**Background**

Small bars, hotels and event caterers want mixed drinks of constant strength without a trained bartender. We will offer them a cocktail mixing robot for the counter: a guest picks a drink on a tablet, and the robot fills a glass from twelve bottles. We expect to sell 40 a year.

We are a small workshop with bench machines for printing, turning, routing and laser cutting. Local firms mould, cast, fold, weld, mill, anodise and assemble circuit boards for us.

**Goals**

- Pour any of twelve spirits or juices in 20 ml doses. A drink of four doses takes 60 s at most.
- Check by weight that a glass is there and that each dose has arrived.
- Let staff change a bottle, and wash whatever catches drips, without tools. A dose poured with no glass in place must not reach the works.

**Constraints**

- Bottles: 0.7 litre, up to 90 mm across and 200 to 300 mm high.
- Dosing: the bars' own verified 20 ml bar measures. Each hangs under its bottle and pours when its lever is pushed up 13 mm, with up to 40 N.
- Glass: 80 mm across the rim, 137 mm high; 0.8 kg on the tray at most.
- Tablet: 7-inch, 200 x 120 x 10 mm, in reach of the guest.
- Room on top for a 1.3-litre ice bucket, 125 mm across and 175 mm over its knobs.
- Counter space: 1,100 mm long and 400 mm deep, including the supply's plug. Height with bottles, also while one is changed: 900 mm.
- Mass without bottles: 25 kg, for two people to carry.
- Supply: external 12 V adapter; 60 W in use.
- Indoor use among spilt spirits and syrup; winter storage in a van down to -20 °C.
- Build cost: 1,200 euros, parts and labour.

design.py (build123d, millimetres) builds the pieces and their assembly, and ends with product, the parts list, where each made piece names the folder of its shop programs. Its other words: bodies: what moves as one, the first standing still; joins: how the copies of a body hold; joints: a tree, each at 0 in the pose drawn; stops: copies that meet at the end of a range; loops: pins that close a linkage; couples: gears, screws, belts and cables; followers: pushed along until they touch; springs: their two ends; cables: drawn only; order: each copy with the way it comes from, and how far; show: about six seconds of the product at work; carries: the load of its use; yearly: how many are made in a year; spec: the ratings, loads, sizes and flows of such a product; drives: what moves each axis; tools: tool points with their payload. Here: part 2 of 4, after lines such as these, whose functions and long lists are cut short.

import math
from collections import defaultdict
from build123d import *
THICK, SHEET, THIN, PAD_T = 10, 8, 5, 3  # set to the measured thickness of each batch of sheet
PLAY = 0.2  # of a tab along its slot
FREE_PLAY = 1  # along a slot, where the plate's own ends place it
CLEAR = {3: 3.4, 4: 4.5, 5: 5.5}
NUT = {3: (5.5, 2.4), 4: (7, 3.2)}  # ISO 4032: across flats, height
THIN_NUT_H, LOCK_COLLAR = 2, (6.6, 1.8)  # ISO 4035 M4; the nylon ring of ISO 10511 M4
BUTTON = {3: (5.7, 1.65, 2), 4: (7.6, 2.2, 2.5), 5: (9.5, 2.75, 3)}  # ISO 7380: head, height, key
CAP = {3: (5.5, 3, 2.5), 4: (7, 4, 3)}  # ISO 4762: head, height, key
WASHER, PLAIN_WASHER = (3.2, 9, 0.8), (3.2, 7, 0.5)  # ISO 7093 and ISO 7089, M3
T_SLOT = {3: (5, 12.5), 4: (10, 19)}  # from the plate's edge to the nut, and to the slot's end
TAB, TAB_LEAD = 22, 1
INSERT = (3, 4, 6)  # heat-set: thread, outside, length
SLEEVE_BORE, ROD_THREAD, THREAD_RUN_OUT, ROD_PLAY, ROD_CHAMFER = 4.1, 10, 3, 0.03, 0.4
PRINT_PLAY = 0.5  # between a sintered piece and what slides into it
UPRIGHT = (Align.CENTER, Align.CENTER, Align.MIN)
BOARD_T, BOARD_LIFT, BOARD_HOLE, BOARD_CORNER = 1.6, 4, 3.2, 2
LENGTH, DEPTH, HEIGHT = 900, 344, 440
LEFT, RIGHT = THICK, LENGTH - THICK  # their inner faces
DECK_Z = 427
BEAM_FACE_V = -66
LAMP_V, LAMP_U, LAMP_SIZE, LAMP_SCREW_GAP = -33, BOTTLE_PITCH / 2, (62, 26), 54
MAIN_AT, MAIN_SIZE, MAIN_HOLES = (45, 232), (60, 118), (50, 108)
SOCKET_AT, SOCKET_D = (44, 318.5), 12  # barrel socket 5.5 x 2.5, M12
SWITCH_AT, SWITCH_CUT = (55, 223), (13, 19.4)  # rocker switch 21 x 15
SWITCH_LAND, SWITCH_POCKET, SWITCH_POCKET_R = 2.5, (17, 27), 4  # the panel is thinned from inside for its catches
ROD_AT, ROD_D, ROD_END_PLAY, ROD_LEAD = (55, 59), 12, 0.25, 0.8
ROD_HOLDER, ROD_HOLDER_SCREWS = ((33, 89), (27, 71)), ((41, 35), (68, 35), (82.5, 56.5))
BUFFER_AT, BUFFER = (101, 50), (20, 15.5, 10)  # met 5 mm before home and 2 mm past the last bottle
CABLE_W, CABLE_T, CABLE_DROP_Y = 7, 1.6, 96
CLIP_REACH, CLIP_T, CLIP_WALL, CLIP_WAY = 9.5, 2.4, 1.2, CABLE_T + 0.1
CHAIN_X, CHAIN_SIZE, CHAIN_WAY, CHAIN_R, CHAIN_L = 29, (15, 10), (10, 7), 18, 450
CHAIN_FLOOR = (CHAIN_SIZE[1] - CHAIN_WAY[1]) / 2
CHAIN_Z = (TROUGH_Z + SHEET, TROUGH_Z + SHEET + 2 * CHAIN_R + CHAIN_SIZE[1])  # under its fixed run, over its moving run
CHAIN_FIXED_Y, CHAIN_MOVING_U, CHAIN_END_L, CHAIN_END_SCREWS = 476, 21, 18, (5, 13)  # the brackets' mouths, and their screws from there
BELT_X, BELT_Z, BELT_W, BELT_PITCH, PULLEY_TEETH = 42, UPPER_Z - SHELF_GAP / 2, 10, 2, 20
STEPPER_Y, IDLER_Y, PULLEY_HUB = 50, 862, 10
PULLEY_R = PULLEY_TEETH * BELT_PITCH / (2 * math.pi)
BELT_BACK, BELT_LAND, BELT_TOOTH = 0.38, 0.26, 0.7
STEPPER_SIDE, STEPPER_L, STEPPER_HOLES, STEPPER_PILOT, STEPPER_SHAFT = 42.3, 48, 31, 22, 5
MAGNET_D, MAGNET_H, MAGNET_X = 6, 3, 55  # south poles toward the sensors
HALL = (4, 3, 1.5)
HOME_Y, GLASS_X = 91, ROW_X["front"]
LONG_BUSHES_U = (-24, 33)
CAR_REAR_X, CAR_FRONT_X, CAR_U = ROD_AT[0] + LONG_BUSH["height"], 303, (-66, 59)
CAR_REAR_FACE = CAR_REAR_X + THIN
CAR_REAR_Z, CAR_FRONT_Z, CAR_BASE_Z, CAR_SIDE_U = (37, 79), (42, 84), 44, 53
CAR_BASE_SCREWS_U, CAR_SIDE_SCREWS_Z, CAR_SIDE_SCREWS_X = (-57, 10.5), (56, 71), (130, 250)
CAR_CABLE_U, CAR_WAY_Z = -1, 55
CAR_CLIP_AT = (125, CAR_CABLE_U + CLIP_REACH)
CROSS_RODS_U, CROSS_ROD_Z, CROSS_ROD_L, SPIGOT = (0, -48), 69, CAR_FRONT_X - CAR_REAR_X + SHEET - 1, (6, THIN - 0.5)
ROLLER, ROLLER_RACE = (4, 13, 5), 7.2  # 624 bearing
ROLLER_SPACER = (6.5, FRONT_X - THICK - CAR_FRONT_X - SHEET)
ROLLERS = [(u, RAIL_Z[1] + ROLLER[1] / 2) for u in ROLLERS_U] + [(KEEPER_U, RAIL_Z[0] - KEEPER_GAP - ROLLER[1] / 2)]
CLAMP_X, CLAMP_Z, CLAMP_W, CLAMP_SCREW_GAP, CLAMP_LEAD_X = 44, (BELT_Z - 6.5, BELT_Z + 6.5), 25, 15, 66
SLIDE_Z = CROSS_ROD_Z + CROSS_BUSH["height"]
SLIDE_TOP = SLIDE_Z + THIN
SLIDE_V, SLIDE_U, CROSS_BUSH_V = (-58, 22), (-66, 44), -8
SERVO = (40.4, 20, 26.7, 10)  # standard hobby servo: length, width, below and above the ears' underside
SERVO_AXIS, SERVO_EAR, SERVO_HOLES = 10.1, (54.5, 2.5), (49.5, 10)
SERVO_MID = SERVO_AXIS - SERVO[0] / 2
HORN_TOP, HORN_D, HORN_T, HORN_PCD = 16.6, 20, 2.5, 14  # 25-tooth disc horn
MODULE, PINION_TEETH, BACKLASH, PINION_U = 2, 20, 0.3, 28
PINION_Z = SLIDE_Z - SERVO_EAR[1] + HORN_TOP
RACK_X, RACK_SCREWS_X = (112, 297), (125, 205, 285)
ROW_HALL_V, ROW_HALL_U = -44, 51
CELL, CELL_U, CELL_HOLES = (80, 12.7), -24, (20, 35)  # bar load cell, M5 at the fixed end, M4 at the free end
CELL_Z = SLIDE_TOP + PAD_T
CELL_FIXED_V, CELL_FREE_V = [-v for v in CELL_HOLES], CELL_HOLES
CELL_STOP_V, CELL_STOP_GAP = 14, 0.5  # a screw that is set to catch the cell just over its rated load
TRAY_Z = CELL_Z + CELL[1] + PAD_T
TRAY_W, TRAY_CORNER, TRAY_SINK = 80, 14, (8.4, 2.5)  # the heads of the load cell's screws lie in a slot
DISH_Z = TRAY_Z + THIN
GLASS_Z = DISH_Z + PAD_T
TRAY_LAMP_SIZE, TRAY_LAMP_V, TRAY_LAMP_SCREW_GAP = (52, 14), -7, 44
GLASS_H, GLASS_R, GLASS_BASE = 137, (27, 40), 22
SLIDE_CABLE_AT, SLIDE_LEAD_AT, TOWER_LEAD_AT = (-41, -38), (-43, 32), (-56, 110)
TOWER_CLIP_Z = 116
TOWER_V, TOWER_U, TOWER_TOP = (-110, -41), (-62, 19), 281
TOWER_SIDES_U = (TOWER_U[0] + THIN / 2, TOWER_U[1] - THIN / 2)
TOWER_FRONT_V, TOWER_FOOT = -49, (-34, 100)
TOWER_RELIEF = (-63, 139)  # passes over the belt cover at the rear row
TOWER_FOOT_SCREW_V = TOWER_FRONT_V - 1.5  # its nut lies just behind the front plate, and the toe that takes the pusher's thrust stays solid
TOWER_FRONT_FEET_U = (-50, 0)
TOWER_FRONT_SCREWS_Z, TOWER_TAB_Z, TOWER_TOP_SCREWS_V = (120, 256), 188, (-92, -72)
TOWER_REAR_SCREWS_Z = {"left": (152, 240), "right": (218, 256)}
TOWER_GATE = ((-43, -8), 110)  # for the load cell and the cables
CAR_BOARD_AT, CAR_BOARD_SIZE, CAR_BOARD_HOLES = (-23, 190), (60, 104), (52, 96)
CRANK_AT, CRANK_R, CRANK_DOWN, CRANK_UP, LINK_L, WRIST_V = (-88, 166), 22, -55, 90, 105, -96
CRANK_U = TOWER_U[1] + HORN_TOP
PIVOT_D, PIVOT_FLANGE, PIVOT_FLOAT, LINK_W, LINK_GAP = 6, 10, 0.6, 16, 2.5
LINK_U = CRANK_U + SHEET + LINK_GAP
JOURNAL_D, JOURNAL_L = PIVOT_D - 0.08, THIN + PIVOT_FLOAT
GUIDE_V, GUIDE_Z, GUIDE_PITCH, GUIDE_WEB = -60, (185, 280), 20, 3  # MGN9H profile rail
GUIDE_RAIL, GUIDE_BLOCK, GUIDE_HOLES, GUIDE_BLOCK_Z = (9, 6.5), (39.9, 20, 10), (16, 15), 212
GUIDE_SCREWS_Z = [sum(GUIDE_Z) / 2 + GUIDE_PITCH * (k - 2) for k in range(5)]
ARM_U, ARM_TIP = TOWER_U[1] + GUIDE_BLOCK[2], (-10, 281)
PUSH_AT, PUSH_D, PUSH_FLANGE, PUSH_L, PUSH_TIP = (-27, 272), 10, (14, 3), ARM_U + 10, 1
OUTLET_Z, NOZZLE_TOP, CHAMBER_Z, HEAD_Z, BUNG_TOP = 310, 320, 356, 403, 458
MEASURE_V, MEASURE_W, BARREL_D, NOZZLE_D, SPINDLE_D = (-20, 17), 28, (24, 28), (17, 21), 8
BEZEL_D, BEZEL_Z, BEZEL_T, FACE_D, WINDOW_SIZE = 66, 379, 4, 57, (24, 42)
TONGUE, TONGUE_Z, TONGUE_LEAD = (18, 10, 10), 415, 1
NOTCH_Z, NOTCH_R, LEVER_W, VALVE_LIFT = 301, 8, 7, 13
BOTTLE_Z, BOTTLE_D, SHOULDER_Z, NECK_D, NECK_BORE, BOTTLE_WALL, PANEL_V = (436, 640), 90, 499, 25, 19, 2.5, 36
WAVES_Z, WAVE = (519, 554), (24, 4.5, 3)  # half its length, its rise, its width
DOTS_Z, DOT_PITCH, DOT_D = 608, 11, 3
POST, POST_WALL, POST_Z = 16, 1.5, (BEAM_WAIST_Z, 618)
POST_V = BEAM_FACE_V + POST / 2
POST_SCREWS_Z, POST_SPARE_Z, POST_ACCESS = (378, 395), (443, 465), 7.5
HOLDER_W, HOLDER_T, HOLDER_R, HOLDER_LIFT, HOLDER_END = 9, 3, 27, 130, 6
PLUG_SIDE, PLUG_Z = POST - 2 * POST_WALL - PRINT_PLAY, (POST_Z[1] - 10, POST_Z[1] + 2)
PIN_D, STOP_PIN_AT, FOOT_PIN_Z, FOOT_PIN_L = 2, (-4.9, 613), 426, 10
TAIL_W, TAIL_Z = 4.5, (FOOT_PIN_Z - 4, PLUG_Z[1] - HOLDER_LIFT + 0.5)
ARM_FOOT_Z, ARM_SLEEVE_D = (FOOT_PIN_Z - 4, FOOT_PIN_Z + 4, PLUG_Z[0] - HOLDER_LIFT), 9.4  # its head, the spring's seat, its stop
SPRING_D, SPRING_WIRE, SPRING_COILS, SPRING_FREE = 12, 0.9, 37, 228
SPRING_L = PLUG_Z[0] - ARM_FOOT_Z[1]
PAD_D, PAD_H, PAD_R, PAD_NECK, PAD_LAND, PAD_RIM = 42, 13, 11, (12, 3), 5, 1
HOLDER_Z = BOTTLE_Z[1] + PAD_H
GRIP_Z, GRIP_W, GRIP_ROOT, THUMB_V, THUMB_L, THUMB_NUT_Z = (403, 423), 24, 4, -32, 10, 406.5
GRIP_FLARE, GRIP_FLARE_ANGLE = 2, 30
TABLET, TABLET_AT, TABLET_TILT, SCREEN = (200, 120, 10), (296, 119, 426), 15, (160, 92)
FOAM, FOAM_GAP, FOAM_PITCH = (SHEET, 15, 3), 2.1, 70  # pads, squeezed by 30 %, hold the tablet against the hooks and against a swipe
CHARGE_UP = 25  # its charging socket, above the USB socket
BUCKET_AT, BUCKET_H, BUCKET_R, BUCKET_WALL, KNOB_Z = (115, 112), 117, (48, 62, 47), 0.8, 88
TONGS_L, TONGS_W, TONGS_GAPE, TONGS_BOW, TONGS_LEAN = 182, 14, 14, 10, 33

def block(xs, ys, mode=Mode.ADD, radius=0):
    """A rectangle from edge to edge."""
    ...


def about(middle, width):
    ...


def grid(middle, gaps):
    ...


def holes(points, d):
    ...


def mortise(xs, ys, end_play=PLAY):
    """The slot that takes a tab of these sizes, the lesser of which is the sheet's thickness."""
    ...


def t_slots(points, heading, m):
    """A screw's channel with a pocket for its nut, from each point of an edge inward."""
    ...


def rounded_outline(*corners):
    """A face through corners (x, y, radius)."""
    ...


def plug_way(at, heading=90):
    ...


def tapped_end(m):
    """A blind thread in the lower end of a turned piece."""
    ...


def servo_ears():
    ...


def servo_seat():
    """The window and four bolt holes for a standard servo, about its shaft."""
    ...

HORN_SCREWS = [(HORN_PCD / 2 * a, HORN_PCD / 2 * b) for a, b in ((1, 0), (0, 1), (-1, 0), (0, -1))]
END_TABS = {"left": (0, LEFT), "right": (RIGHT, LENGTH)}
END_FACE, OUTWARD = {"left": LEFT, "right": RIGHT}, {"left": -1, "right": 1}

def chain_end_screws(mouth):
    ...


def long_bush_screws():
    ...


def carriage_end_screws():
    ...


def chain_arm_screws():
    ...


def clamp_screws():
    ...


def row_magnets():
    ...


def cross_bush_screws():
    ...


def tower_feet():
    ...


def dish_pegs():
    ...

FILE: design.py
def make_tower_side(side):
    rear, front, (neck, sill), (toe, instep) = TOWER_V[0] + THIN, TOWER_V[1], TOWER_RELIEF, TOWER_FOOT
    with BuildPart() as plate:
        with BuildSketch():
            add(rounded_outline((neck, SLIDE_TOP, 2), (toe, SLIDE_TOP, 0), (toe, instep, 2), (front, instep, 2), (front, TOWER_TOP, 0), (rear, TOWER_TOP, 0), (rear, sill, 0), (neck, sill, 8)))
            mortise((TOWER_FRONT_V, TOWER_FRONT_V + THIN), about(TOWER_TAB_Z, TAB), FREE_PLAY)
            t_slots([(TOWER_FOOT_SCREW_V, SLIDE_TOP)], 90, 3)
            t_slots([(v, TOWER_TOP) for v in TOWER_TOP_SCREWS_V], -90, 3)
            t_slots([(rear, z) for z in TOWER_REAR_SCREWS_Z[side]], 0, 3)
            holes([(TOWER_FRONT_V + THIN / 2, z) for z in TOWER_FRONT_SCREWS_Z], CLEAR[3])
            if side == "right":
                with Locations(Location(CRANK_AT, -90)):
                    servo_seat()
                holes([(GUIDE_V, z) for z in GUIDE_SCREWS_Z], CLEAR[3])
                plug_way(TOWER_LEAD_AT)
        extrude(amount=THIN)
    return plate.part


def make_tower_front():
    left, right = TOWER_U[0] + THIN, TOWER_U[1] - THIN
    with BuildPart() as plate:
        with BuildSketch():
            block((left, right), (SLIDE_TOP, TOWER_TOP))
            block(TOWER_U, about(TOWER_TAB_Z, TAB))
            block(TOWER_GATE[0], (SLIDE_Z, TOWER_GATE[1]), Mode.SUBTRACT, 3)
            t_slots([(u, SLIDE_TOP) for u in TOWER_FRONT_FEET_U], 90, 3)
            t_slots([(left, z) for z in TOWER_FRONT_SCREWS_Z], 0, 3)
            t_slots([(right, z) for z in TOWER_FRONT_SCREWS_Z], 180, 3)
            holes(grid(CAR_BOARD_AT, CAR_BOARD_HOLES), CLEAR[3])
            holes([(SLIDE_CABLE_AT[1] + CLIP_REACH, TOWER_CLIP_Z)], CLEAR[4])
        extrude(amount=THIN)
    return plate.part


def tower_rear_screws():
    return [(u, z) for u, heights in zip(TOWER_SIDES_U, TOWER_REAR_SCREWS_Z.values()) for z in heights]


def make_tower_rear():
    with BuildPart() as plate:
        with BuildSketch():
            block((TOWER_U[0] - 1.5, TOWER_U[1] + 1.5), (TOWER_RELIEF[1], TOWER_TOP), radius=1)
            holes(tower_rear_screws(), CLEAR[3])
        extrude(amount=THIN)
    return plate.part


def make_tower_top():
    with BuildPart() as plate:
        with BuildSketch():
            block(TOWER_V, (TOWER_U[0] - 1.5, TOWER_U[1] + 1.5), radius=2)
            holes([(v, u) for v in TOWER_TOP_SCREWS_V for u in TOWER_SIDES_U], CLEAR[3])
        extrude(amount=THIN)
    return plate.part


# Pusher

def crank_pin(angle):
    return CRANK_AT[0] + CRANK_R * math.cos(math.radians(angle)), CRANK_AT[1] + CRANK_R * math.sin(math.radians(angle))


def wrist_z(angle):
    v, z = crank_pin(angle)
    return z + math.sqrt(LINK_L**2 - (v - WRIST_V) ** 2)


WRIST_AT = (WRIST_V, wrist_z(CRANK_DOWN))
STROKE = wrist_z(CRANK_UP) - wrist_z(CRANK_DOWN)


def make_crank():
    with BuildPart() as crank:
        with BuildSketch():
            Circle(HORN_D / 2 + 3)
            with Locations((CRANK_R / 2, 0)):
                SlotCenterToCenter(CRANK_R, LINK_W)
            holes([(0, 0)], 6)
            holes(HORN_SCREWS, CLEAR[3])
            holes([(CRANK_R, 0)], 4)
        extrude(amount=SHEET)
    return crank.part


def make_link():
    with BuildPart() as link:
        with BuildSketch():
            with Locations((LINK_L / 2, 0)):
                SlotCenterToCenter(LINK_L, LINK_W)
            holes([(0, 0), (LINK_L, 0)], PIVOT_D)
        extrude(amount=THIN)
    return link.part


def pivot_collar(end):
    return LINK_GAP if end == "crank" else LINK_U - ARM_U - THIN


def make_pivot_bush(end):
    """The link turns on it; a screw clamps it to the crank or to the pusher arm."""
    with BuildPart() as bush:
        Cylinder(PIVOT_FLANGE / 2, pivot_collar(end), align=UPRIGHT)
        Cylinder(JOURNAL_D / 2, pivot_collar(end) + JOURNAL_L, align=UPRIGHT)
        chamfer(bush.edges().group_by(Axis.Z)[-1], 0.2)
        Hole(SLEEVE_BORE / 2)
    return bush.part


def guide_block_screws():
    return grid((GUIDE_V, GUIDE_BLOCK_Z), GUIDE_HOLES[::-1])


def make_pusher_arm():
    """Aluminium: pin and link load it 69 apart, right under the outlets, where spirits would craze acrylic."""
    (wrist_v, wrist), (push_v, push), (tip_v, tip) = WRIST_AT, PUSH_AT, ARM_TIP
    rear, front = about(GUIDE_V, GUIDE_BLOCK[1] + 8)
    low = GUIDE_BLOCK_Z - 15
    with BuildPart() as arm:
        with BuildSketch():
            add(rounded_outline((rear, low, 4), (front, low, 4), (front, push - 9, 8), (push_v + 9, push - 9, 5), (push_v + 9, tip - 7, 2), (tip_v + 5, tip - 7, 4), (tip_v + 5, tip + 6, 4), (tip_v - 4, tip + 6, 4), (tip_v - 4, tip, 1), (rear, tip, 10), (wrist_v - 9, wrist + 6, 8), (wrist_v - 9, wrist - 8, 8), (rear, wrist - 18, 8)))
            holes([WRIST_AT], 4)
            holes([PUSH_AT], CLEAR[5])
            holes(guide_block_screws(), CLEAR[3])
        extrude(amount=THIN)
    return arm.part


def make_push_pin():
    """Enters the notch of a measure's lever as the rim of a glass would."""
    with BuildPart() as pin:
        Cylinder(PUSH_FLANGE[0] / 2, PUSH_FLANGE[1], align=UPRIGHT)
        Cylinder(PUSH_D / 2, PUSH_L, align=UPRIGHT)
        chamfer(pin.edges().group_by(Axis.Z)[-1], PUSH_TIP)
        tapped_end(5)
    return pin.part


# Bottle holder

def make_post():
    with BuildPart() as post:
        with BuildSketch(Plane.XY.offset(POST_Z[0])):
            Rectangle(POST, POST)
            Rectangle(POST - 2 * POST_WALL, POST - 2 * POST_WALL, mode=Mode.SUBTRACT)
        extrude(amount=POST_Z[1] - POST_Z[0])
        with Locations(*[Plane((POST / 2, 0, z), z_dir=(1, 0, 0)) for z in POST_SCREWS_Z + POST_SPARE_Z]):
            CounterBoreHole(CLEAR[4] / 2, POST_ACCESS / 2, POST / 2, POST)
        with Locations(Plane((STOP_PIN_AT[0], POST / 2, STOP_PIN_AT[1]), z_dir=(0, 1, 0))):
            Hole(PIN_D / 2, POST)
        with Locations(Plane((POST / 2, 0, TONGUE_Z), z_dir=(1, 0, 0))):
            Hole(CLEAR[4] / 2, POST)
    return post.part


def make_guide_plug():
    """Its flange sets it on the post, and the stop pin lies in its groove. The arm's tail can turn in its bore."""
    (low, high), (pin_v, pin_z) = PLUG_Z, STOP_PIN_AT
    with BuildPart() as plug:
        with BuildSketch(Plane.XY.offset(low)):
            RectangleRounded(PLUG_SIDE, PLUG_SIDE, 1)
        extrude(amount=POST_Z[1] - low)
        chamfer(plug.edges().group_by(Axis.Z)[0], 0.3)
        with BuildSketch(Plane.XY.offset(POST_Z[1])):
            RectangleRounded(POST, POST, 0.5)
        extrude(amount=high - POST_Z[1])
        with BuildSketch(Plane.XY.offset(low)):
            Rectangle(HOLDER_T + PRINT_PLAY, HOLDER_W + PRINT_PLAY)
            Circle((math.hypot(TAIL_W, HOLDER_T) + PRINT_PLAY) / 2)
        extrude(amount=high - low, mode=Mode.SUBTRACT)
        with BuildSketch(Plane.XZ):
            SlotCenterPoint((-POST / 2, pin_z), (pin_v, pin_z), PIN_D + PLAY)
        extrude(amount=POST / 2, both=True, mode=Mode.SUBTRACT)
    return plug.part


def make_holder_arm():
    """Drawn about the post's axis."""
    mid, reach = HOLDER_Z + HOLDER_T / 2, -POST_V
    with BuildPart() as arm:
        with BuildSketch(Plane.XZ):
            with BuildLine():
                FilletPolyline((0, TAIL_Z[1]), (0, mid), (reach + HOLDER_END, mid), radius=HOLDER_R + HOLDER_T / 2)
            trace(line_width=HOLDER_T)
        extrude(amount=HOLDER_W / 2, both=True)
        with BuildSketch(Plane.YZ):
            block(about(0, TAIL_W), TAIL_Z)
            holes([(0, FOOT_PIN_Z)], PIN_D)
        extrude(amount=HOLDER_T / 2, both=True)
        with Locations((reach, 0, HOLDER_Z + HOLDER_T)):
            Hole(CLEAR[3] / 2, HOLDER_T)
    return arm.part


def make_arm_foot():
    """Guides the arm's lower end in the post, seats the spring, and meets the plug before the spring is solid."""
    low, seat, stop = ARM_FOOT_Z
    with BuildPart() as foot:
        turned((0, low), (PLUG_SIDE / 2, low), (PLUG_SIDE / 2, seat), (ARM_SLEEVE_D / 2, seat), (ARM_SLEEVE_D / 2, stop), (0, stop))
        chamfer([foot.edges().group_by(Axis.Z)[k][0] for k in (0, -1)], 0.6)
        with Locations((0, 0, low)):
            Box(HOLDER_T + PRINT_PLAY, TAIL_W + PRINT_PLAY, stop - low, align=UPRIGHT, mode=Mode.SUBTRACT)
        with Locations(Plane((PLUG_SIDE / 2, 0, FOOT_PIN_Z), z_dir=(1, 0, 0))):
            Hole((PIN_D + PLAY) / 2, PLUG_SIDE)
    return foot.part


def make_holder_spring():
    with BuildPart() as spring:
        Cylinder(SPRING_D / 2, SPRING_L, align=UPRIGHT)
        Hole(SPRING_D / 2 - SPRING_WIRE)
    return spring.part


def make_bottle_pad():
    rim, (neck_d, neck_h) = PAD_D / 2, PAD_NECK
    with BuildPart() as pad:
        with BuildSketch(Plane.XZ):
            with BuildLine():
                Polyline((rim, PAD_RIM), (rim, 0), (1.5, 0), (1.5, PAD_H), (neck_d / 2, PAD_H), (neck_d / 2, PAD_H - neck_h), (neck_d / 2 + PAD_LAND, PAD_H - neck_h))
                RadiusArc((neck_d / 2 + PAD_LAND, PAD_H - neck_h), (rim, PAD_RIM), PAD_R)
            make_face()
        revolve(axis=Axis.Z)
    return pad.part


def make_measure_clamp():
    """Forks round the post and takes the measure's tongue in a flared mouth; a bolt behind the tongue draws it flat against the post."""
    (low, high), face = GRIP_Z, MEASURE_V[0]
    pocket = TONGUE[1] + PRINT_PLAY
    with BuildPart() as clamp:
        with BuildSketch(Plane.XY.offset(low)):
            add(rounded_outline((BEAM_FACE_V + 0.5, -GRIP_W / 2, 1), (BEAM_FACE_V + POST + 4, -GRIP_W / 2, 10), (face, 3 - GRIP_W / 2, 1), (face, GRIP_W / 2 - 3, 1), (BEAM_FACE_V + POST + 4, GRIP_W / 2, 10), (BEAM_FACE_V + 0.5, GRIP_W / 2, 1)))
            block((BEAM_FACE_V, BEAM_FACE_V + POST), about(0, POST + PRINT_PLAY), Mode.SUBTRACT)
        extrude(amount=high - low)
        with BuildSketch(Plane.YZ.offset(face)), Locations((0, TONGUE_Z - PRINT_PLAY / 2)):
            Rectangle(pocket, pocket)
        extrude(amount=-TONGUE[0] - PRINT_PLAY, mode=Mode.SUBTRACT)
        with BuildSketch(Plane.YZ.offset(face)), Locations((0, TONGUE_Z - PRINT_PLAY / 2)):
            Rectangle(pocket + 2 * GRIP_FLARE, pocket + 2 * GRIP_FLARE)
        extrude(amount=-GRIP_FLARE / math.tan(math.radians(GRIP_FLARE_ANGLE)), taper=GRIP_FLARE_ANGLE, mode=Mode.SUBTRACT)
        with Locations(Plane((face, 0, TONGUE_Z), z_dir=(1, 0, 0))):
            CounterBoreHole(CLEAR[4] / 2, POST_ACCESS / 2, face - BEAM_FACE_V - POST - GRIP_ROOT)
        with BuildSketch(Plane.XY.offset(THUMB_NUT_Z)):
            block((THUMB_V, face), about(0, NUT[4][0] + PRINT_PLAY))  # the thumb screw's nut slides in under the tongue
            with Locations((THUMB_V, 0)):
                RegularPolygon((NUT[4][0] + PRINT_PLAY) / 2, 6, major_radius=False)
        extrude(amount=TONGUE_Z - THUMB_NUT_Z, mode=Mode.SUBTRACT)
        with Locations(Plane((THUMB_V, 0, low), z_dir=(0, 0, -1))):
            Hole(CLEAR[4] / 2, TONGUE_Z - low)
    return clamp.part


# Bare boards

def make_board(size, screws):
    with BuildPart() as board:
        with BuildSketch():
            RectangleRounded(*size, BOARD_CORNER)
            holes(screws, BOARD_HOLE)
        extrude(amount=BOARD_T)
    return board.part


def make_main_board():
    return make_board(MAIN_SIZE, grid((0, 0), MAIN_HOLES))


def make_carriage_board():
    return make_board(CAR_BOARD_SIZE, grid((0, 0), CAR_BOARD_HOLES))


def make_bottle_board():
    return make_board(LAMP_SIZE, [(a, 0) for a in about(0, LAMP_SCREW_GAP)])


def make_tray_board():
    return make_board(TRAY_LAMP_SIZE, [(a, 0) for a in about(0, TRAY_LAMP_SCREW_GAP)])


# Bought parts

def turned(*corners):
    """Adds a body of revolution about z through corners (radius, height)."""
    with BuildSketch(Plane.XZ) as profile:
        Polygon(*corners, align=None)
    revolve(profile.sketch, axis=Axis.Z)


def key_socket(top, key, depth):
    with BuildSketch(Plane.XY.offset(top)) as socket:
        RegularPolygon(key / 2, 6, major_radius=False)
    extrude(socket.sketch, amount=-depth, mode=Mode.SUBTRACT)


def make_button_screw(m, length):
    head, high, key = BUTTON[m]
    with BuildPart() as screw:
        with BuildSketch(Plane.XZ):
            with BuildLine():
                Polyline((head / 2, 0.15 * high), (head / 2, 0), (m / 2, 0), (m / 2, -length), (0, -length), (0, high), (0.62 * key, high))
                RadiusArc((0.62 * key, high), (head / 2, 0.15 * high), 0.6 * head)
            make_face()
        revolve(axis=Axis.Z)
        key_socket(high, key, 0.65 * high)
    return screw.part


def make_cap_screw(m, length):
    head, high, key = CAP[m]
    with BuildPart() as screw:
        turned((0, -length), (m / 2, -length), (m / 2, 0), (head / 2, 0), (head / 2, high), (0, high))
        key_socket(high, key, high / 2)
    return screw.part


def make_nut(m, high=None):
    with BuildPart() as nut:
        with BuildSketch():
            RegularPolygon(NUT[m][0] / 2, 6, major_radius=False)
            Circle(m / 2, mode=Mode.SUBTRACT)
        extrude(amount=high or NUT[m][1])
    return nut.part


def make_lock_nut():
    (outside, collar), high = LOCK_COLLAR, NUT[4][1]
    with BuildPart() as nut:
        add(make_nut(4))
        turned((2, high), (outside / 2, high), (outside / 2 - 0.5, high + collar), (2, high + collar))
    return nut.part


def make_ring(bore, outside, high):
    """A washer, a spacer, a spring pin or one ring of a bearing."""
    with BuildPart() as ring:
        Cylinder(outside / 2, high, align=UPRIGHT)
        Hole(bore / 2)
    return ring.part


def make_insert():
    thread, outside, length = INSERT
    with BuildPart() as insert:
        turned((thread / 2, -length), (outside / 2, -length), (outside / 2, 0), (thread / 2, 0))
    return insert.part


def make_magnet():
    with BuildPart() as magnet:
        Cylinder(MAGNET_D / 2, MAGNET_H, align=UPRIGHT)
    return magnet.part


def make_buffer():
    base, tip, high = BUFFER
    with BuildPart() as buffer:
        turned((0, -high), (tip / 2, -high), (base / 2, 0), (0, 0))
    return buffer.part


def make_thumb_screw():
    with BuildPart() as screw:
        turned((0, -THUMB_L), (2, -THUMB_L), (2, 0), (4, 0), (4, 6), (8, 6), (8, 9.5), (0, 9.5))
    return screw.part


def make_cable_clip():
    """Bridges the flat cable, which runs along y."""
    with BuildPart() as clip:
        with BuildSketch(Plane.XZ):
            block(about(0, CABLE_W + PLAY + 2 * CLIP_WALL), (0, CLIP_WAY + CLIP_WALL))
            block((0, CLIP_REACH + 5), (0, CLIP_T))
            block(about(0, CABLE_W + PLAY), (0, CLIP_WAY), Mode.SUBTRACT)
        extrude(amount=5, both=True)
        with Locations((CLIP_REACH, 0, CLIP_T)):
            Hole(2.2)
    return clip.part


def make_chain_bracket():
    """An end link of the drag chain, which leaves it toward +y."""
    with BuildPart() as bracket:
        with BuildSketch(Plane.XZ):
            block(about(0, CHAIN_SIZE[0]), (0, CHAIN_SIZE[1]))
            block(about(0, CHAIN_WAY[0]), (CHAIN_FLOOR, CHAIN_SIZE[1]), Mode.SUBTRACT)
        extrude(amount=CHAIN_END_L)
        with Locations(*[(0, -back, CHAIN_FLOOR) for back in CHAIN_END_SCREWS]):
            Hole(CLEAR[3] / 2, CHAIN_FLOOR)
    return bracket.part


def make_foam_pad():
    with BuildPart() as pad:
        Box(*FOAM, align=UPRIGHT)
    return pad.part


def make_hall_sensor():
    with BuildPart() as sensor:
        Box(*HALL, align=UPRIGHT)
    return sensor.part


def stepper_slice(top, high):
    with BuildSketch(Plane.XY.offset(top)) as face:
        Rectangle(STEPPER_SIDE, STEPPER_SIDE)
        chamfer(face.vertices(), 4.5)
    extrude(face.sketch, amount=-high)


def make_stepper_caps():
    with BuildPart() as caps:
        stepper_slice(0, 8)
        stepper_slice(9 - STEPPER_L, 9)
        Cylinder(STEPPER_PILOT / 2, 2, align=UPRIGHT)
        with Locations((0, 0, 2)):
            Hole(STEPPER_SHAFT / 2 + 0.05, 9)
        with GridLocations(STEPPER_HOLES, STEPPER_HOLES, 2, 2):
            Hole(1.5, 4.5)
        with Locations((0, -STEPPER_SIDE / 2 - 2, 5 - STEPPER_L)):
            Box(12, 4, 6)  # the socket for its lead
    return caps.part


def make_stepper_stator():
    with BuildPart() as stator:
        stepper_slice(-8, STEPPER_L - 17)
    return stator.part


def make_stepper_shaft():
    with BuildPart() as shaft:
        turned((0, -6.8), (STEPPER_SHAFT / 2, -6.8), (STEPPER_SHAFT / 2, 24), (0, 24))
        with Locations((0, STEPPER_SHAFT - 0.5, 4)):
            Box(STEPPER_SHAFT, STEPPER_SHAFT, 20, align=UPRIGHT, mode=Mode.SUBTRACT)
    return shaft.part


def toothed_wheel(bore):
    """The flanged rim of a GT2 pulley, about the belt's middle."""
    tip, face = PULLEY_R - BELT_LAND, BELT_W + 1
    with BuildSketch() as rim:
        Circle(tip)
        with PolarLocations(tip, PULLEY_TEETH, 180 / PULLEY_TEETH):
            Rectangle(2 * BELT_TOOTH + 0.1, 1.25, mode=Mode.SUBTRACT)
    extrude(rim.sketch, amount=face / 2, both=True)
    with Locations((0, 0, face / 2 + 0.5), (0, 0, -face / 2 - 0.5)):
        Cylinder(8, 1)
    Cylinder(bore / 2, 4 * face, mode=Mode.SUBTRACT)


def make_pulley():
    with BuildPart() as pulley:
        with Locations((0, 0, -PULLEY_HUB)):
            Cylinder(8, 7)
        toothed_wheel(STEPPER_SHAFT)
        with Locations(Plane((0, 8, -PULLEY_HUB), z_dir=(0, 1, 0))):
            Hole(1.5, 8)
    return pulley.part


def make_set_screw():
    with BuildPart() as screw:
        turned((0, -5), (1.5, -5), (1.5, 0), (0, 0))
        key_socket(0, 1.5, 2)
    return screw.part


def make_idler_wheel():
    with BuildPart() as wheel:
        toothed_wheel(8.1)
    return wheel.part


def make_belt():
    """Along x from the stepper's pulley to the idler. Its two ends meet in the clamp; drawn as one loop"""
    span, bend = IDLER_Y - STEPPER_Y, math.pi * PULLEY_R

    def point(s, out):
        half, s = divmod(s, span + bend)
        turn = max(s - span, 0) / PULLEY_R
        x, y = min(s, span) + (PULLEY_R + out) * math.sin(turn), -(PULLEY_R + out) * math.cos(turn)
        return (span - x, -y) if half % 2 else (x, y)

    tooth = ((-0.55, -BELT_LAND), (-0.3, -BELT_LAND - BELT_TOOTH), (0.3, -BELT_LAND - BELT_TOOTH), (0.55, -BELT_LAND))
    teeth = Wire.make_polygon([point((k + 0.5) * BELT_PITCH + s, out) for k in range(round(2 * (span + bend) / BELT_PITCH)) for s, out in tooth])
    with BuildSketch() as back:
        with Locations((span / 2, 0)):
            SlotCenterToCenter(span, 2 * (PULLEY_R + BELT_BACK))
    with BuildPart() as belt:
        extrude(Face(back.wire(), [teeth]), amount=BELT_W, dir=(0, 0, 1), clean=False)
    return belt.part


def make_housed_bush(shaft, height, width, length, top, wing, sleeve, holes, thread, deep):
    """The seat lies on z = 0, the shaft runs along y."""
    with BuildPart() as bush:
        with BuildSketch(Plane.XZ):
            block(about(0, width), (0, wing))
            Polygon((-0.45 * sleeve, wing), (0.45 * sleeve, wing), (0.35 * sleeve, top), (-0.35 * sleeve, top), align=None)
        extrude(amount=length / 2, both=True)
        with Locations(*[Plane((0, side * length / 2, height), z_dir=(0, side, 0)) for side in (1, -1)]):
            CounterBoreHole(shaft / 2 + 0.02, sleeve / 2, 3, length)
        with GridLocations(*holes, 2, 2):
            Cylinder(thread / 2, deep, align=UPRIGHT, mode=Mode.SUBTRACT)
    return bush.part


def make_servo_case():
    length, width, below, above = SERVO
    with BuildPart() as case:
        with BuildSketch(Plane.XY.offset(-below)):
            block(about(SERVO_MID, length), about(0, width), radius=1)
        extrude(amount=below + above)
        with BuildSketch():
            block(about(SERVO_MID, SERVO_EAR[0]), about(0, width), radius=1.6)
            holes(servo_ears(), 4.4)
        extrude(amount=SERVO_EAR[1])
        with BuildSketch(Plane.XY.offset(above)):
            Circle(6.5)
            with Locations((-8, 0)):
                Circle(5)
        extrude(amount=1.6)
        with Locations((0, 0, above + 1.6)):
            Hole(3, 4)
    return case.part


def make_servo_output():
    """The splined shaft with its disc horn and the horn's screw."""
    low, disc = SERVO[3] - 2.3, HORN_TOP - HORN_T
    with BuildPart() as output:
        turned((0, low), (2.95, low), (2.95, disc - 2.4), (4.2, disc - 2.4), (4.2, disc), (HORN_D / 2, disc), (HORN_D / 2, HORN_TOP), (2.7, HORN_TOP), (2.7, HORN_TOP + 1.5), (0, HORN_TOP + 1.5))
        with Locations(*[(*p, HORN_TOP) for p in HORN_SCREWS]):
            Hole(1.5, HORN_T)
    return output.part


def make_guide_rail():
    (width, high), length = GUIDE_RAIL, GUIDE_Z[1] - GUIDE_Z[0]
    with BuildPart() as rail:
        with BuildSketch(Plane.YZ):
            block(about(0, width), (0, high))
            holes([(y, 4.3) for y in about(0, width)], 1.6)  # the ball tracks
        extrude(amount=length / 2, both=True)
        with Locations(*[(z - sum(GUIDE_Z) / 2, 0, high) for z in GUIDE_SCREWS_Z]):
            CounterBoreHole(1.75, 3, high - GUIDE_WEB)
    return rail.part


def make_guide_block():
    (length, width, top), (rail_w, rail_h) = GUIDE_BLOCK, GUIDE_RAIL
    with BuildPart() as carriage:
        with BuildSketch(Plane.YZ):
            block(about(0, width), (2, top))
            block(about(0, rail_w + 0.06), (0, rail_h + 0.1), Mode.SUBTRACT)
            with Locations(*[(y, 4.3) for y in about(0, rail_w)]):
                Circle(0.77)
        extrude(amount=length / 2, both=True)
        with Locations(*[(*p, top) for p in grid((0, 0), GUIDE_HOLES)]):
            Hole(1.5, 3)
    return carriage.part


def make_load_cell():
    with BuildPart() as cell:
        with BuildSketch(Plane.XZ):
            block(about(0, CELL[0]), (0, CELL[1]))
            holes([(x, CELL[1] / 2) for x in (-4, 4)], 10.5)
        extrude(amount=CELL[1] / 2, both=True)
        for side, m in ((-1, 5), (1, 4)):
            with Locations(*[(side * x, 0, CELL[1]) for x in CELL_HOLES]):
                Hole(m / 2)
    return cell.part


def make_socket():
    with BuildPart() as socket:
        turned((0, -14), (SOCKET_D / 2, -14), (SOCKET_D / 2, 0), (6.9, 0), (6.9, 2), (3.15, 2), (3.15, -8), (1.2, -8), (1.2, 0), (0, 0))
        with Locations((0, 0, -17), (0, 4, -17)):
            Box(2.5, 0.5, 6)
    return socket.part


def make_socket_nut():
    with BuildPart() as nut:
        with BuildSketch():
            RegularPolygon(7, 6, major_radius=False)
            Circle(SOCKET_D / 2, mode=Mode.SUBTRACT)
        extrude(amount=4.3)
    return nut.part


def make_switch():
    length, width = SWITCH_CUT[1] - 0.5, SWITCH_CUT[0] - 0.3
    with BuildPart() as switch:
        Box(21, 15, 2, align=UPRIGHT)
        with Locations((0, 0, -12.5)):
            Box(length, width, 12.5, align=UPRIGHT)
        with BuildSketch(Plane.XZ):  # its catches, as they sit behind the panel
            Polygon((length / 2, -8), (length / 2 + 0.7, -SWITCH_LAND), (-length / 2 - 0.7, -SWITCH_LAND), (-length / 2, -8), align=None)
        extrude(amount=3, both=True)
        with BuildSketch(Plane.XZ):
            Polygon((-8, 2), (8, 2), (8, 4.5), (0, 2.8), (-8, 2.4), align=None)
        extrude(amount=5, both=True)
        with Locations((0, 0, -20), (7, 0, -20)):
            Box(0.8, 4.8, 7.5, align=UPRIGHT)
    return switch.part


def make_tablet():
    with BuildPart() as tablet:
        with BuildSketch():
            RectangleRounded(*TABLET[:2], 7)
        extrude(amount=-TABLET[2])
        fillet(tablet.edges().group_by(Axis.Z)[0], 3)
        chamfer(tablet.edges().group_by(Axis.Z)[-1], 0.5)
        Box(*SCREEN, 2, mode=Mode.SUBTRACT)
        with Locations((0, SCREEN[1] / 2 + 6)):
            Hole(1.5, 0.5)  # its camera
        with Locations((TABLET[0] / 2, 0, -TABLET[2] / 2)):
            Box(10, 8, 3.2, mode=Mode.SUBTRACT)  # micro-USB socket
        with Locations(Plane((TABLET[0] / 2, CHARGE_UP, -TABLET[2] / 2), z_dir=(1, 0, 0))):
            Hole(1.5, 5)  # barrel socket 2.5 x 0.7
    return tablet.part


def make_tablet_screen():
    with BuildPart() as screen:
        with Locations((0, 0, -1)):
            Box(*SCREEN, 1, align=UPRIGHT)
    return screen.part


# The bar measure, a bought unit: lifting its lever shuts the inlet, then opens the outlet.
# Its springs, seals, sprung inlet disc and air vent are not drawn

def make_measure_head():
    """Head, tongue and bezel, with the soft bung as its ribs lie squeezed in the bottle's neck"""
    rear, front = MEASURE_V
    ribs = [(r, z + dz) for z in range(BOTTLE_Z[0] + 2, BUNG_TOP - 2, 4) for r, dz in ((7, 0), (NECK_BORE / 2, 0.5), (NECK_BORE / 2, 1.5), (7, 2.5))]
    with BuildPart() as head:
        with BuildSketch(Plane.XY.offset(HEAD_Z)):
            block((rear, front), about(0, MEASURE_W), radius=2)
        extrude(amount=DECK_Z - HEAD_Z - 1)
        with Locations((rear - TONGUE[0] / 2, 0, TONGUE_Z)):
            Box(*TONGUE)
        chamfer(head.faces().sort_by(Axis.X)[0].edges(), TONGUE_LEAD)
        with BuildSketch(Plane.YZ.offset(front)):
            block(about(0, MEASURE_W + 4), (BEZEL_Z, DECK_Z - 1))
            with Locations((0, BEZEL_Z)):
                Circle(BEZEL_D / 2)
                Circle(FACE_D / 2, mode=Mode.SUBTRACT)
        extrude(amount=BEZEL_T)
        turned((0, DECK_Z - 1), (10, DECK_Z - 1), (10, DECK_Z + 2), (8, DECK_Z + 3), (8, BOTTLE_Z[0] - 4), (11, BOTTLE_Z[0] - 2), (11, BOTTLE_Z[0]), (7, BOTTLE_Z[0]), *ribs, (6, BUNG_TOP), (0, BUNG_TOP))
        with Locations((0, 0, BUNG_TOP)):
            Hole(4.5, BUNG_TOP - HEAD_Z)
    return head.part

def make_measure_chamber():
    rear, front = MEASURE_V
    with BuildPart() as chamber:
        with BuildSketch(Plane.XY.offset(CHAMBER_Z)):
            block((rear, front), about(0, MEASURE_W), radius=2)
        extrude(amount=HEAD_Z - CHAMBER_Z)
        with BuildSketch(Plane.YZ.offset(front)):
            with Locations((0, BEZEL_Z)):
                Circle(FACE_D / 2)
        extrude(amount=BEZEL_T + 1)
        chamfer(chamber.edges().group_by(Axis.X)[-1], 0.9)
        with BuildSketch(Plane.YZ.offset(front + BEZEL_T + 1)):
            block(about(0, WINDOW_SIZE[0]), about(BEZEL_Z, WINDOW_SIZE[1]), radius=3)
        extrude(amount=-2, mode=Mode.SUBTRACT)
        with Locations((0, 0, CHAMBER_Z + 3)):
            Box(24, 21, HEAD_Z - CHAMBER_Z - 3, align=UPRIGHT, mode=Mode.SUBTRACT)  # 20 ml beside the spindle
            Hole(SPINDLE_D / 2 + 0.02, 3)
    return chamber.part


def make_measure_window():
    with BuildPart() as window:
        with BuildSketch(Plane.YZ.offset(MEASURE_V[1] + BEZEL_T - 1)):
            block(about(0, WINDOW_SIZE[0]), about(BEZEL_Z, WINDOW_SIZE[1]), radius=3)
        extrude(amount=1.5)
    return window.part


def make_measure_barrel():
    slim, wide, bore = BARREL_D[0] / 2, BARREL_D[1] / 2, NOZZLE_D[1] / 2 + 0.1
    with BuildPart() as barrel:
        turned((bore, NOZZLE_TOP), (slim, NOZZLE_TOP), (slim + 0.3, NOZZLE_TOP + 8), (wide - 1, NOZZLE_TOP + 8), (wide, CHAMBER_Z), (SPINDLE_D / 2 + 0.02, CHAMBER_Z), (SPINDLE_D / 2 + 0.02, CHAMBER_Z - 9), (bore, CHAMBER_Z - 9))
        with Locations((-slim, 0, NOZZLE_TOP)):
            Box(8, 3.4, VALVE_LIFT - 1, align=UPRIGHT, mode=Mode.SUBTRACT)  # for the lever's web
    return barrel.part


def make_measure_spindle():
    seat = HEAD_Z - VALVE_LIFT
    with BuildPart() as spindle:
        turned((3, OUTLET_Z), (NOZZLE_D[0] / 2, OUTLET_Z), (NOZZLE_D[1] / 2, OUTLET_Z + 6), (NOZZLE_D[1] / 2, NOZZLE_TOP - 2), (SPINDLE_D / 2, NOZZLE_TOP - 2), (SPINDLE_D / 2, CHAMBER_Z + 4), (2, CHAMBER_Z + 6), (2, seat - 2), (7, seat - 2), (7, seat), (0, seat), (0, CHAMBER_Z - 2), (3, CHAMBER_Z - 2))
        with Locations(Plane((0, SPINDLE_D, CHAMBER_Z - 5), z_dir=(0, 1, 0))):
            Hole(2.5, 2 * SPINDLE_D)
    return spindle.part


def make_measure_lever():
    notch_v, inner = PUSH_AT[0], -BARREL_D[1] / 2 - 1
    with BuildPart() as lever:
        with BuildSketch(Plane.XZ):
            add(rounded_outline((inner, NOTCH_Z - 8, 1), (inner, NOZZLE_TOP + 12, 2), (inner - 6, NOZZLE_TOP + 12, 2), (notch_v - 1, OUTLET_Z, 8), (notch_v - 11, NOTCH_Z + 1, 2), (notch_v - 11, NOTCH_Z - 4, 1), (notch_v, NOTCH_Z - 4, 0), (notch_v, NOTCH_Z - 8, 0)))
            holes([(notch_v, NOTCH_Z - NOTCH_R)], 2 * NOTCH_R)
        extrude(amount=LEVER_W / 2, both=True)
        with BuildSketch(Plane.XY.offset(OUTLET_Z + 6)):
            block((inner, 0), about(0, 3))
        extrude(amount=NOZZLE_TOP - OUTLET_Z - 7)
        with Locations((0, 0, NOZZLE_TOP - 2)):
            Cylinder(NOZZLE_D[1] / 2, 5, align=UPRIGHT)  # the collar that grips the spindle
            Cylinder(NOZZLE_D[1] / 2, 5, align=(Align.CENTER, Align.CENTER, Align.MAX), mode=Mode.SUBTRACT)
        Cylinder(SPINDLE_D / 2, CHAMBER_Z, align=UPRIGHT, mode=Mode.SUBTRACT)
    return lever.part


# What the robot works on

def bottle_body(wall):
    """The bottle's outside, or with a wall the room inside it."""
    (mouth, base), r, neck = BOTTLE_Z, BOTTLE_D / 2 - wall, NECK_BORE / 2 if wall else NECK_D / 2
    with BuildPart(mode=Mode.PRIVATE) as body:
        with BuildSketch(Plane.XZ):
            add(rounded_outline((0, mouth, 0), (neck, mouth, 0), (neck, SHOULDER_Z - 9 + wall, 14), (r, SHOULDER_Z + wall, 11 - wall), (r, base - 2 * wall, 7 - wall), (0, base - 2 * wall, 0)))
        revolve(axis=Axis.Z)
        with BuildSketch(Plane.XZ):
            add(rounded_outline((PANEL_V - wall, SHOULDER_Z - 20, 0), (BOTTLE_D, SHOULDER_Z - 20, 0), (BOTTLE_D, base + 15 + wall, 0), (PANEL_V - wall, base - 18 + wall, 5)))
        extrude(amount=BOTTLE_D, both=True, mode=Mode.SUBTRACT)
    return body.part


def make_bottle():
    half, rise, width = WAVE
    with BuildPart() as bottle:
        add(bottle_body(0))
        with Locations(*[(0, 0, BOTTLE_Z[0] + z) for z in (5, 10, 17)]):
            Torus(NECK_D / 2, 1.2)  # the cap's thread
        with BuildSketch(Plane.YZ.offset(PANEL_V)):
            for z in WAVES_Z:
                with BuildLine():
                    for side in (1, -1):
                        for level in (z, z + width):
                            ThreePointArc((0, level), (side * half / 2, level - side * rise), (side * half, level))
                        Line((side * half, z), (side * half, z + width))
                make_face()
            with Locations((0, DOTS_Z)), GridLocations(DOT_PITCH, 0, 4, 1):
                Circle(DOT_D / 2)
        extrude(amount=1)
        add(bottle_body(BOTTLE_WALL), mode=Mode.SUBTRACT)
    return bottle.part


def make_glass():
    foot, rim = GLASS_R
    with BuildPart() as glass:
        with BuildSketch(Plane.XZ):
            with BuildLine():
                Polyline((foot - 1, GLASS_BASE), (0, GLASS_BASE), (0, 0), (foot - 1, 0))
                RadiusArc((foot - 1, 0), (rim, GLASS_H), -700)
                Line((rim, GLASS_H), (rim - 2.5, GLASS_H))
                RadiusArc((rim - 2.5, GLASS_H), (foot - 1, GLASS_BASE), 600)
            make_face()
        revolve(axis=Axis.Z)
    return glass.part


def make_ice_bucket():
    foot, belly, rim = BUCKET_R
    with BuildPart() as bucket:
        for wall, mode in ((0, Mode.ADD), (BUCKET_WALL, Mode.SUBTRACT)):
            with BuildSketch(Plane.XZ):
                add(rounded_outline((0, wall, 0), (foot - wall, wall, 4), (belly + 3 - wall, KNOB_Z + 12, 28 - wall), (rim - wall, BUCKET_H, 0), (0, BUCKET_H, 0)))
            revolve(axis=Axis.Z, mode=mode)
        with BuildSketch(Plane.XY.offset(KNOB_Z)):
            add(rounded_outline((0, belly - 0.6, 0), (7, belly - 0.6, 0), (5, belly + 12, 2), (11, belly + 17, 2), (11, belly + 24, 3), (0, belly + 24, 0)))
        knob = revolve(axis=Axis((0, 0, KNOB_Z), (0, 1, 0)), mode=Mode.PRIVATE)
        with PolarLocations(0, 2):
            add(knob)
    return bucket.part


def make_tongs():
    with BuildPart() as tongs:
        with BuildSketch(Plane.XZ):
            with BuildLine():
                for side in (1, -1):
                    Polyline((side * TONGS_BOW, TONGS_L - TONGS_BOW), (side * TONGS_GAPE, TONGS_L / 2), (side * TONGS_GAPE, 0))
                ThreePointArc((TONGS_BOW, TONGS_L - TONGS_BOW), (0, TONGS_L), (-TONGS_BOW, TONGS_L - TONGS_BOW))
            trace(line_width=1)
        extrude(amount=TONGS_W / 2, both=True)
    return tongs.part


# Assembly: each copy is placed in the order in which it is fitted

X, Y, Z = Vector(1, 0, 0), Vector(0, 1, 0), Vector(0, 0, 1)
CARRIAGE, SLIDE = Location((0, HOME_Y, 0)), Location((GLASS_X, HOME_Y, 0))
TABLET_FACING = X.rotate(Axis.Y, -TABLET_TILT)
places, bodies, joins = defaultdict(list), defaultdict(list, frame=[]), []


def flat(z):
    return Location((0, 0, z))


def along(x):
    """For a plate drawn in y and z, with its back face at x."""
    return Location(Plane((x, 0, 0), x_dir=Y, z_dir=X))


def across(y, thickness):
    """For a plate drawn in x and z, with its left face at y."""
    return Location(Plane((0, y + thickness, 0), x_dir=X, z_dir=-Y))


def facing(at, way, x_dir=None):
    return Location(Plane(at, x_dir=x_dir, z_dir=way))


class Bench:
    """The steps that build one group. Its copies lie in the frame of origin, and belong to body unless one is named."""

    def __init__(self, name, body="frame", origin=Location()):
        self.name, self.body, self.origin, self.steps = name, body, origin, []

    def copy(self, piece, place, body=None):
        places[piece].append(self.origin * place)
        name = f"{piece}-{len(places[piece])}"
        bodies[body or self.body].append(name)
        return name

    def step(self, names, way=None, travel=30, then=(), **more):
        """then: the further moves of a way out that is not straight."""
        moves = {"path": [list(move) for move in (way * travel, *then)]} if then else {"from": list(way), "travel": travel} if way else {}
        self.steps.append({"put": names, **moves, **more})
        return names

    def put(self, piece, place, way=None, travel=30, body=None, **more):
        return self.step([self.copy(piece, place, body)], way, travel, **more)[0]

    def put_all(self, piece, spots, way, travel=30, body=None, then=()):
        return self.step([self.copy(piece, place, body) for place in spots], way, travel, then)

    def take(self, group, way=None, travel=30, **more):
        self.steps.append({"group": group.name, "steps": group.steps})
        self.step(["@" + group.name], way, travel, **more)

    def screws(self, size, heads, way, body=None, kind="Screw", then=()):
        """Screws whose heads bear at these points, driven along way."""
        return self.put_all(f"{kind} M{size[0]}x{size[1]}", [facing(p, -way) for p in heads], -way, size[1] + 2, body, then)

    def bolts(self, size, heads, way, grip, body=None, kind="Screw"):
        self.screws(size, heads, way, body, kind)
        self.put_all(f"Nut M{size[0]}", [facing(Vector(p) + way * grip, way) for p in heads], way, size[1] - grip + 2, body)

    def washered_screws(self, length, seats, way):
        self.put_all("Wide washer", [facing(p, -way) for p in seats], -way)
        self.screws((3, length), [p - way * WASHER[2] for p in seats], way)

    def tee_nuts(self, m, heads, way, grip, side, then=()):
        self.put_all(f"Nut M{m}", [facing(Vector(p) + way * (grip + T_SLOT[m][0]), way, side) for p in heads], side, 10, then=then)

    def tee_joints(self, size, heads, way, grip, side, then=()):
        """Each nut is held into its T-slot from one side of the plate while its screw is started through the plate that it meets."""
        self.tee_nuts(size[0], heads, way, grip, side, then)
        self.screws(size, heads, way)

    def inserts(self, piece, mouths, way):
        for insert in self.put_all("Insert", [facing(p, way) for p in mouths], way):
            self.join(insert, piece, "press")  # melted in

    def join(self, a, b, how):
        joins.append([a, b, how])


def at_x(x, points):
    return [Vector(x, y, z) for y, z in points]


def at_y(y, points):
    return [Vector(x, y, z) for x, z in points]


def at_z(z, points):
    return [Vector(x, y, z) for x, y in points]


def build_tower_drive():
    """The tower's right side, with the pusher's rail and servo."""
    b, face = Bench("tower drive", "slide", SLIDE), TOWER_U[1]
    b.put("Tower right side", across(face - THIN, THIN))
    b.put("Guide rail", facing((GUIDE_V, face, sum(GUIDE_Z) / 2), Y, Z), Y)
    b.bolts((3, 12), at_y(face + GUIDE_WEB, [(GUIDE_V, z) for z in GUIDE_SCREWS_Z]), -Y, GUIDE_WEB + THIN, kind="Cap screw")
    b.put("Guide block", facing((GUIDE_V, face, GUIDE_BLOCK_Z), Y, Z), Z, 90, "pusher")
    b.step([b.copy("Pusher servo", PUSHER_SERVO), b.copy("Pusher servo horn", PUSHER_SERVO * Rot(0, 0, -90 - CRANK_DOWN), "crank")], Y, 45)
    b.bolts((4, 12), [(PUSHER_SERVO * Pos(*p, SERVO_EAR[1])).position for p in servo_ears()], -Y, SERVO_EAR[1] + THIN)
    return b


def build_tower():
    b = Bench("tower", "slide", SLIDE)
    (left, right), front, rear = TOWER_U, TOWER_FRONT_V, TOWER_V[0]
    b.put("Tower front", along(front))
    board_screws = grid(CAR_BOARD_AT, CAR_BOARD_HOLES)
    b.put_all("Board spacer", [facing(p, -X) for p in at_x(front, board_screws)], -X)
    b.put("Carriage board", CAR_BOARD_PLACE, -X)
    b.bolts((3, 16), at_x(front + THIN, board_screws), -X, THIN + BOARD_LIFT + BOARD_T)
    b.put("Cable clip", facing((front, SLIDE_CABLE_AT[1], TOWER_CLIP_Z), -X, Y), -X)
    b.bolts((4, 12), [(front + THIN, SLIDE_CABLE_AT[1] + CLIP_REACH, TOWER_CLIP_Z)], -X, THIN + CLIP_T)
    b.put("Tower left side", across(left, THIN), -Y)
    b.take(build_tower_drive(), Y, 45)
    for face, way in ((left, Y), (right, -Y)):
        b.tee_joints((3, 16), at_y(face, [(front + THIN / 2, z) for z in TOWER_FRONT_SCREWS_Z]), way, THIN, X)
    b.put("Tower rear", along(rear), -X)
    b.put("Tower top", flat(TOWER_TOP), Z)
    for u, heights, side in zip(TOWER_SIDES_U, TOWER_REAR_SCREWS_Z.values(), (-Y, Y)):
        b.tee_joints((3, 16), at_x(rear, [(u, z) for z in heights]), X, THIN, side)
        b.tee_joints((3, 16), at_z(TOWER_TOP + THIN, [(v, u) for v in TOWER_TOP_SCREWS_V]), -Z, THIN, side)
    return b


def fit_pusher(b):
    pin = crank_pin(CRANK_DOWN)
    crank = across(CRANK_U, SHEET) * Location(CRANK_AT, CRANK_DOWN)
    b.put("Crank", crank, Y, body="crank")
    b.screws((3, 12), [(crank * Pos(*p)).position for p in HORN_SCREWS], -Y, "crank")
    arm = Bench("pusher arm", "pusher", SLIDE)
    arm.put("Pusher arm", across(ARM_U, THIN))
    arm.put("Push pin", facing(at_y(ARM_U, [PUSH_AT])[0], -Y), -Y)
    arm.screws((5, 12), at_y(ARM_U + THIN, [PUSH_AT]), -Y)
    b.take(arm, Y, 60)
    b.put_all("Washer M3", [facing(p, Y) for p in at_y(ARM_U + THIN, guide_block_screws())], Y, body="pusher")
    b.screws((3, 8), at_y(ARM_U + THIN + PLAIN_WASHER[2], guide_block_screws()), -Y, "pusher")  # 2.5 into the steel block, which is tapped 3 deep
    b.put("Crank bush", facing(at_y(CRANK_U + SHEET, [pin])[0], Y), Y, body="crank")
    b.put("Wrist bush", facing(at_y(ARM_U + THIN, [WRIST_AT])[0], Y), Y, body="pusher")
    lean = math.degrees(math.atan2(WRIST_AT[1] - pin[1], WRIST_AT[0] - pin[0]))
    b.put("Link", across(LINK_U + PIVOT_FLOAT / 2, THIN) * Location(pin, lean), Y, body="link")
    for at, length, back, body in ((pin, 20, CRANK_U, "crank"), (WRIST_AT, 25, ARM_U, "pusher")):
        b.screws((4, length), at_y(LINK_U + JOURNAL_L, [at]), -Y, body)
        b.put("Thin nut M4", facing(at_y(back, [at])[0], -Y), -Y, 5, body)  # locks the pivot's screw


def build_slide():
    b = Bench("cross slide", "slide", SLIDE)
    plate = b.put("Slide plate", flat(SLIDE_Z))
    b.join(b.put("Hall sensor", facing((ROW_HALL_V, ROW_HALL_U - HALL[2], SLIDE_Z + THIN / 2), Y, X), Y), plate, "glue")
    b.step([b.copy("Row servo", ROW_SERVO), b.copy("Row servo horn", ROW_SERVO, "pinion")], -Z, 40)
    b.bolts((4, 12), [(ROW_SERVO * Pos(*p)).position for p in servo_ears()], Z, SERVO_EAR[1] + THIN)
    b.take(build_tower(), Z)
    (left, right), front = tower_feet()
    b.tee_joints((3, 16), at_z(SLIDE_Z, [left]), Z, THIN, -Y)
    b.tee_joints((3, 16), at_z(SLIDE_Z, [right]), Z, THIN, Y)
    b.tee_joints((3, 16), at_z(SLIDE_Z, front), Z, THIN, X)
    b.put("Cell pad", Location((sum(CELL_FIXED_V) / 2, CELL_U, SLIDE_TOP)), X, 70)
    b.put("Nut M3", facing((CELL_STOP_V, CELL_U, SLIDE_Z), -Z), -Z)
    b.bolts((3, 12), [(CELL_STOP_V, CELL_U, CELL_Z - CELL_STOP_GAP - 12)], Z, 12 + CELL_STOP_GAP - PAD_T)
    b.put("Load cell", Location((0, CELL_U, CELL_Z)), X, 80)
    b.screws((5, 16), at_z(SLIDE_Z, [(v, CELL_U) for v in CELL_FIXED_V]), Z)
    b.put_all("Cross bush", [facing((CROSS_BUSH_V, u, SLIDE_Z), -Z, Y) for u in CROSS_RODS_U], -Z, 40)
    b.screws((4, 12), at_z(SLIDE_TOP, cross_bush_screws()), -Z)
    b.put("Tray board", TRAY_BOARD_PLACE, Z)
    b.screws((3, 6), at_z(SLIDE_TOP + BOARD_T, [(v, 0) for v in about(TRAY_LAMP_V, TRAY_LAMP_SCREW_GAP)]), -Z)
    b.put("Pinion", Location((0, PINION_U, PINION_Z)), Z, body="pinion")
    b.screws((3, 8), at_z(PINION_Z + THIN, [(v, PINION_U + u) for v, u in HORN_SCREWS]), -Z, "pinion")
    b.put("Cell pad", Location((sum(CELL_FREE_V) / 2, CELL_U, TRAY_Z - PAD_T)), Z)
    b.put("Tray", flat(TRAY_Z), Z)
    b.screws((4, 16), at_z(DISH_Z - TRAY_SINK[1], [(v, CELL_U) for v in CELL_FREE_V]), -Z)
    fit_pusher(b)
    return b


def build_dish():
    b = Bench("dish", "slide", SLIDE)
    floor = b.put("Dish floor", flat(DISH_Z))
    b.join(b.put("Tray ring", flat(GLASS_Z), Z), floor, "glue")  # solvent-welded all round, so that it holds a spill
    b.screws((3, 10), at_z(DISH_Z, dish_pegs()), Z, kind="Cap screw")
    return b


def build_belt_clamp():
    b = Bench("belt clamp", "carriage", CARRIAGE)
    clamp = b.put("Belt clamp", Location())
    b.inserts(clamp, at_x(CAR_REAR_X, clamp_screws()), X)
    b.join(b.put("Hall sensor", facing((MAGNET_X, 0, CLAMP_Z[1] - HALL[2]), Z, Y), Z), clamp, "glue")
    return b


def build_carriage_rear():
    b, end_screws = Bench("carriage rear", "carriage", CARRIAGE), chain_end_screws(CHAIN_MOVING_U)
    arm = b.put("Chain arm", Location())
    b.inserts(arm, at_x(CAR_REAR_X, chain_arm_screws()), X)
    b.inserts(arm, at_z(CHAIN_Z[1], end_screws), -Z)
    b.put("Chain bracket", facing((CHAIN_X, CHAIN_MOVING_U, CHAIN_Z[1]), -Z, -X), -Z)
    b.screws((3, 6), at_z(CHAIN_Z[1] - CHAIN_FLOOR, end_screws), Z)
    b.put("Carriage rear", along(CAR_REAR_X), X)
    b.screws((3, 10), at_x(CAR_REAR_FACE, chain_arm_screws()), -X)
    b.put_all("Long bush", [facing((CAR_REAR_X, u, ROD_AT[1]), -X, Z) for u in LONG_BUSHES_U], -Z, 50)
    b.screws((5, 12), at_x(CAR_REAR_FACE, long_bush_screws()), -X)
    return b


def build_carriage():
    b = Bench("carriage", "carriage", CARRIAGE)
    base_screws, side_screws = carriage_end_screws()
    b.put("Carriage base", flat(CAR_BASE_Z))
    b.put("Cable clip", facing((CAR_CLIP_AT[0], CAR_CABLE_U, CAR_BASE_Z + THIN), Z, Y), Z)
    b.screws((4, 8), at_z(CAR_BASE_Z + THIN + CLIP_T, [CAR_CLIP_AT]), -Z)
    side = b.put("Carriage side", across(CAR_SIDE_U, THIN), Y)
    b.tee_joints((3, 16), at_y(CAR_SIDE_U + THIN, [(x, CAR_BASE_Z + THIN / 2) for x in CAR_SIDE_SCREWS_X]), -Y, THIN, Z)
    for magnet in b.put_all("Magnet", [facing(p, Y) for p in at_y(CAR_SIDE_U, row_magnets())], -Y):
        b.join(magnet, side, "glue")
    b.take(build_carriage_rear(), -X)
    b.put("Carriage front", along(CAR_FRONT_X), X)
    for face, way, grip in ((CAR_REAR_X, X, THIN), (CAR_FRONT_X + SHEET, -X, SHEET)):
        b.tee_joints((3, 16), at_x(face, base_screws), way, grip, Z)
        b.tee_joints((3, 16), at_x(face, side_screws), way, grip, Y)
    seat = CAR_FRONT_X + SHEET + ROLLER_SPACER[1]
    b.put_all("Roller spacer", [facing(p, X) for p in at_x(CAR_FRONT_X + SHEET, ROLLERS)], X)
    for k, p in enumerate(at_x(seat, ROLLERS), 1):
        b.step([b.copy("Roller inner ring", facing(p, X)), b.copy("Roller outer ring", facing(p, X), f"roller {k}")], X)
    b.screws((4, 16), at_x(seat + ROLLER[2], ROLLERS), -X, kind="Cap screw")
    b.take(build_slide(), Z, 60)
    rod_ends = [(u, CROSS_ROD_Z) for u in CROSS_RODS_U]
    b.put_all("Cross rod", [facing(p, X) for p in at_x(CAR_REAR_FACE - SPIGOT[1], rod_ends)], X, 250)
    b.washered_screws(8, at_x(CAR_REAR_X, rod_ends), X)
    b.put("Rack", flat(PINION_Z), Y)
    b.tee_joints((3, 16), at_z(PINION_Z + THIN, [(x, CAR_SIDE_U + THIN / 2) for x in RACK_SCREWS_X]), -Z, THIN, Y)
    return b


def build_end(side):
    b = Bench(f"{side} end")
    way, outer = (Y, 0) if side == "left" else (-Y, LENGTH)
    panel = b.put(f"{side.title()} end panel", across(END_TABS[side][0], THICK))
    b.put("Rod holder", across(LEFT if side == "left" else RIGHT - SHEET, SHEET), way)
    b.screws((4, 18), at_y(outer, ROD_HOLDER_SCREWS if side == "left" else ROD_HOLDER_SCREWS[2:]), way)
    b.join(b.put("Buffer", facing(at_y(END_FACE[side], [BUFFER_AT])[0], -way), way), panel, "glue")  # self-adhesive
    if side == "left":
        b.join(b.put("Power switch", facing(at_y(0, [SWITCH_AT])[0], -Y, Z), -Y), panel, "snap")
    return b
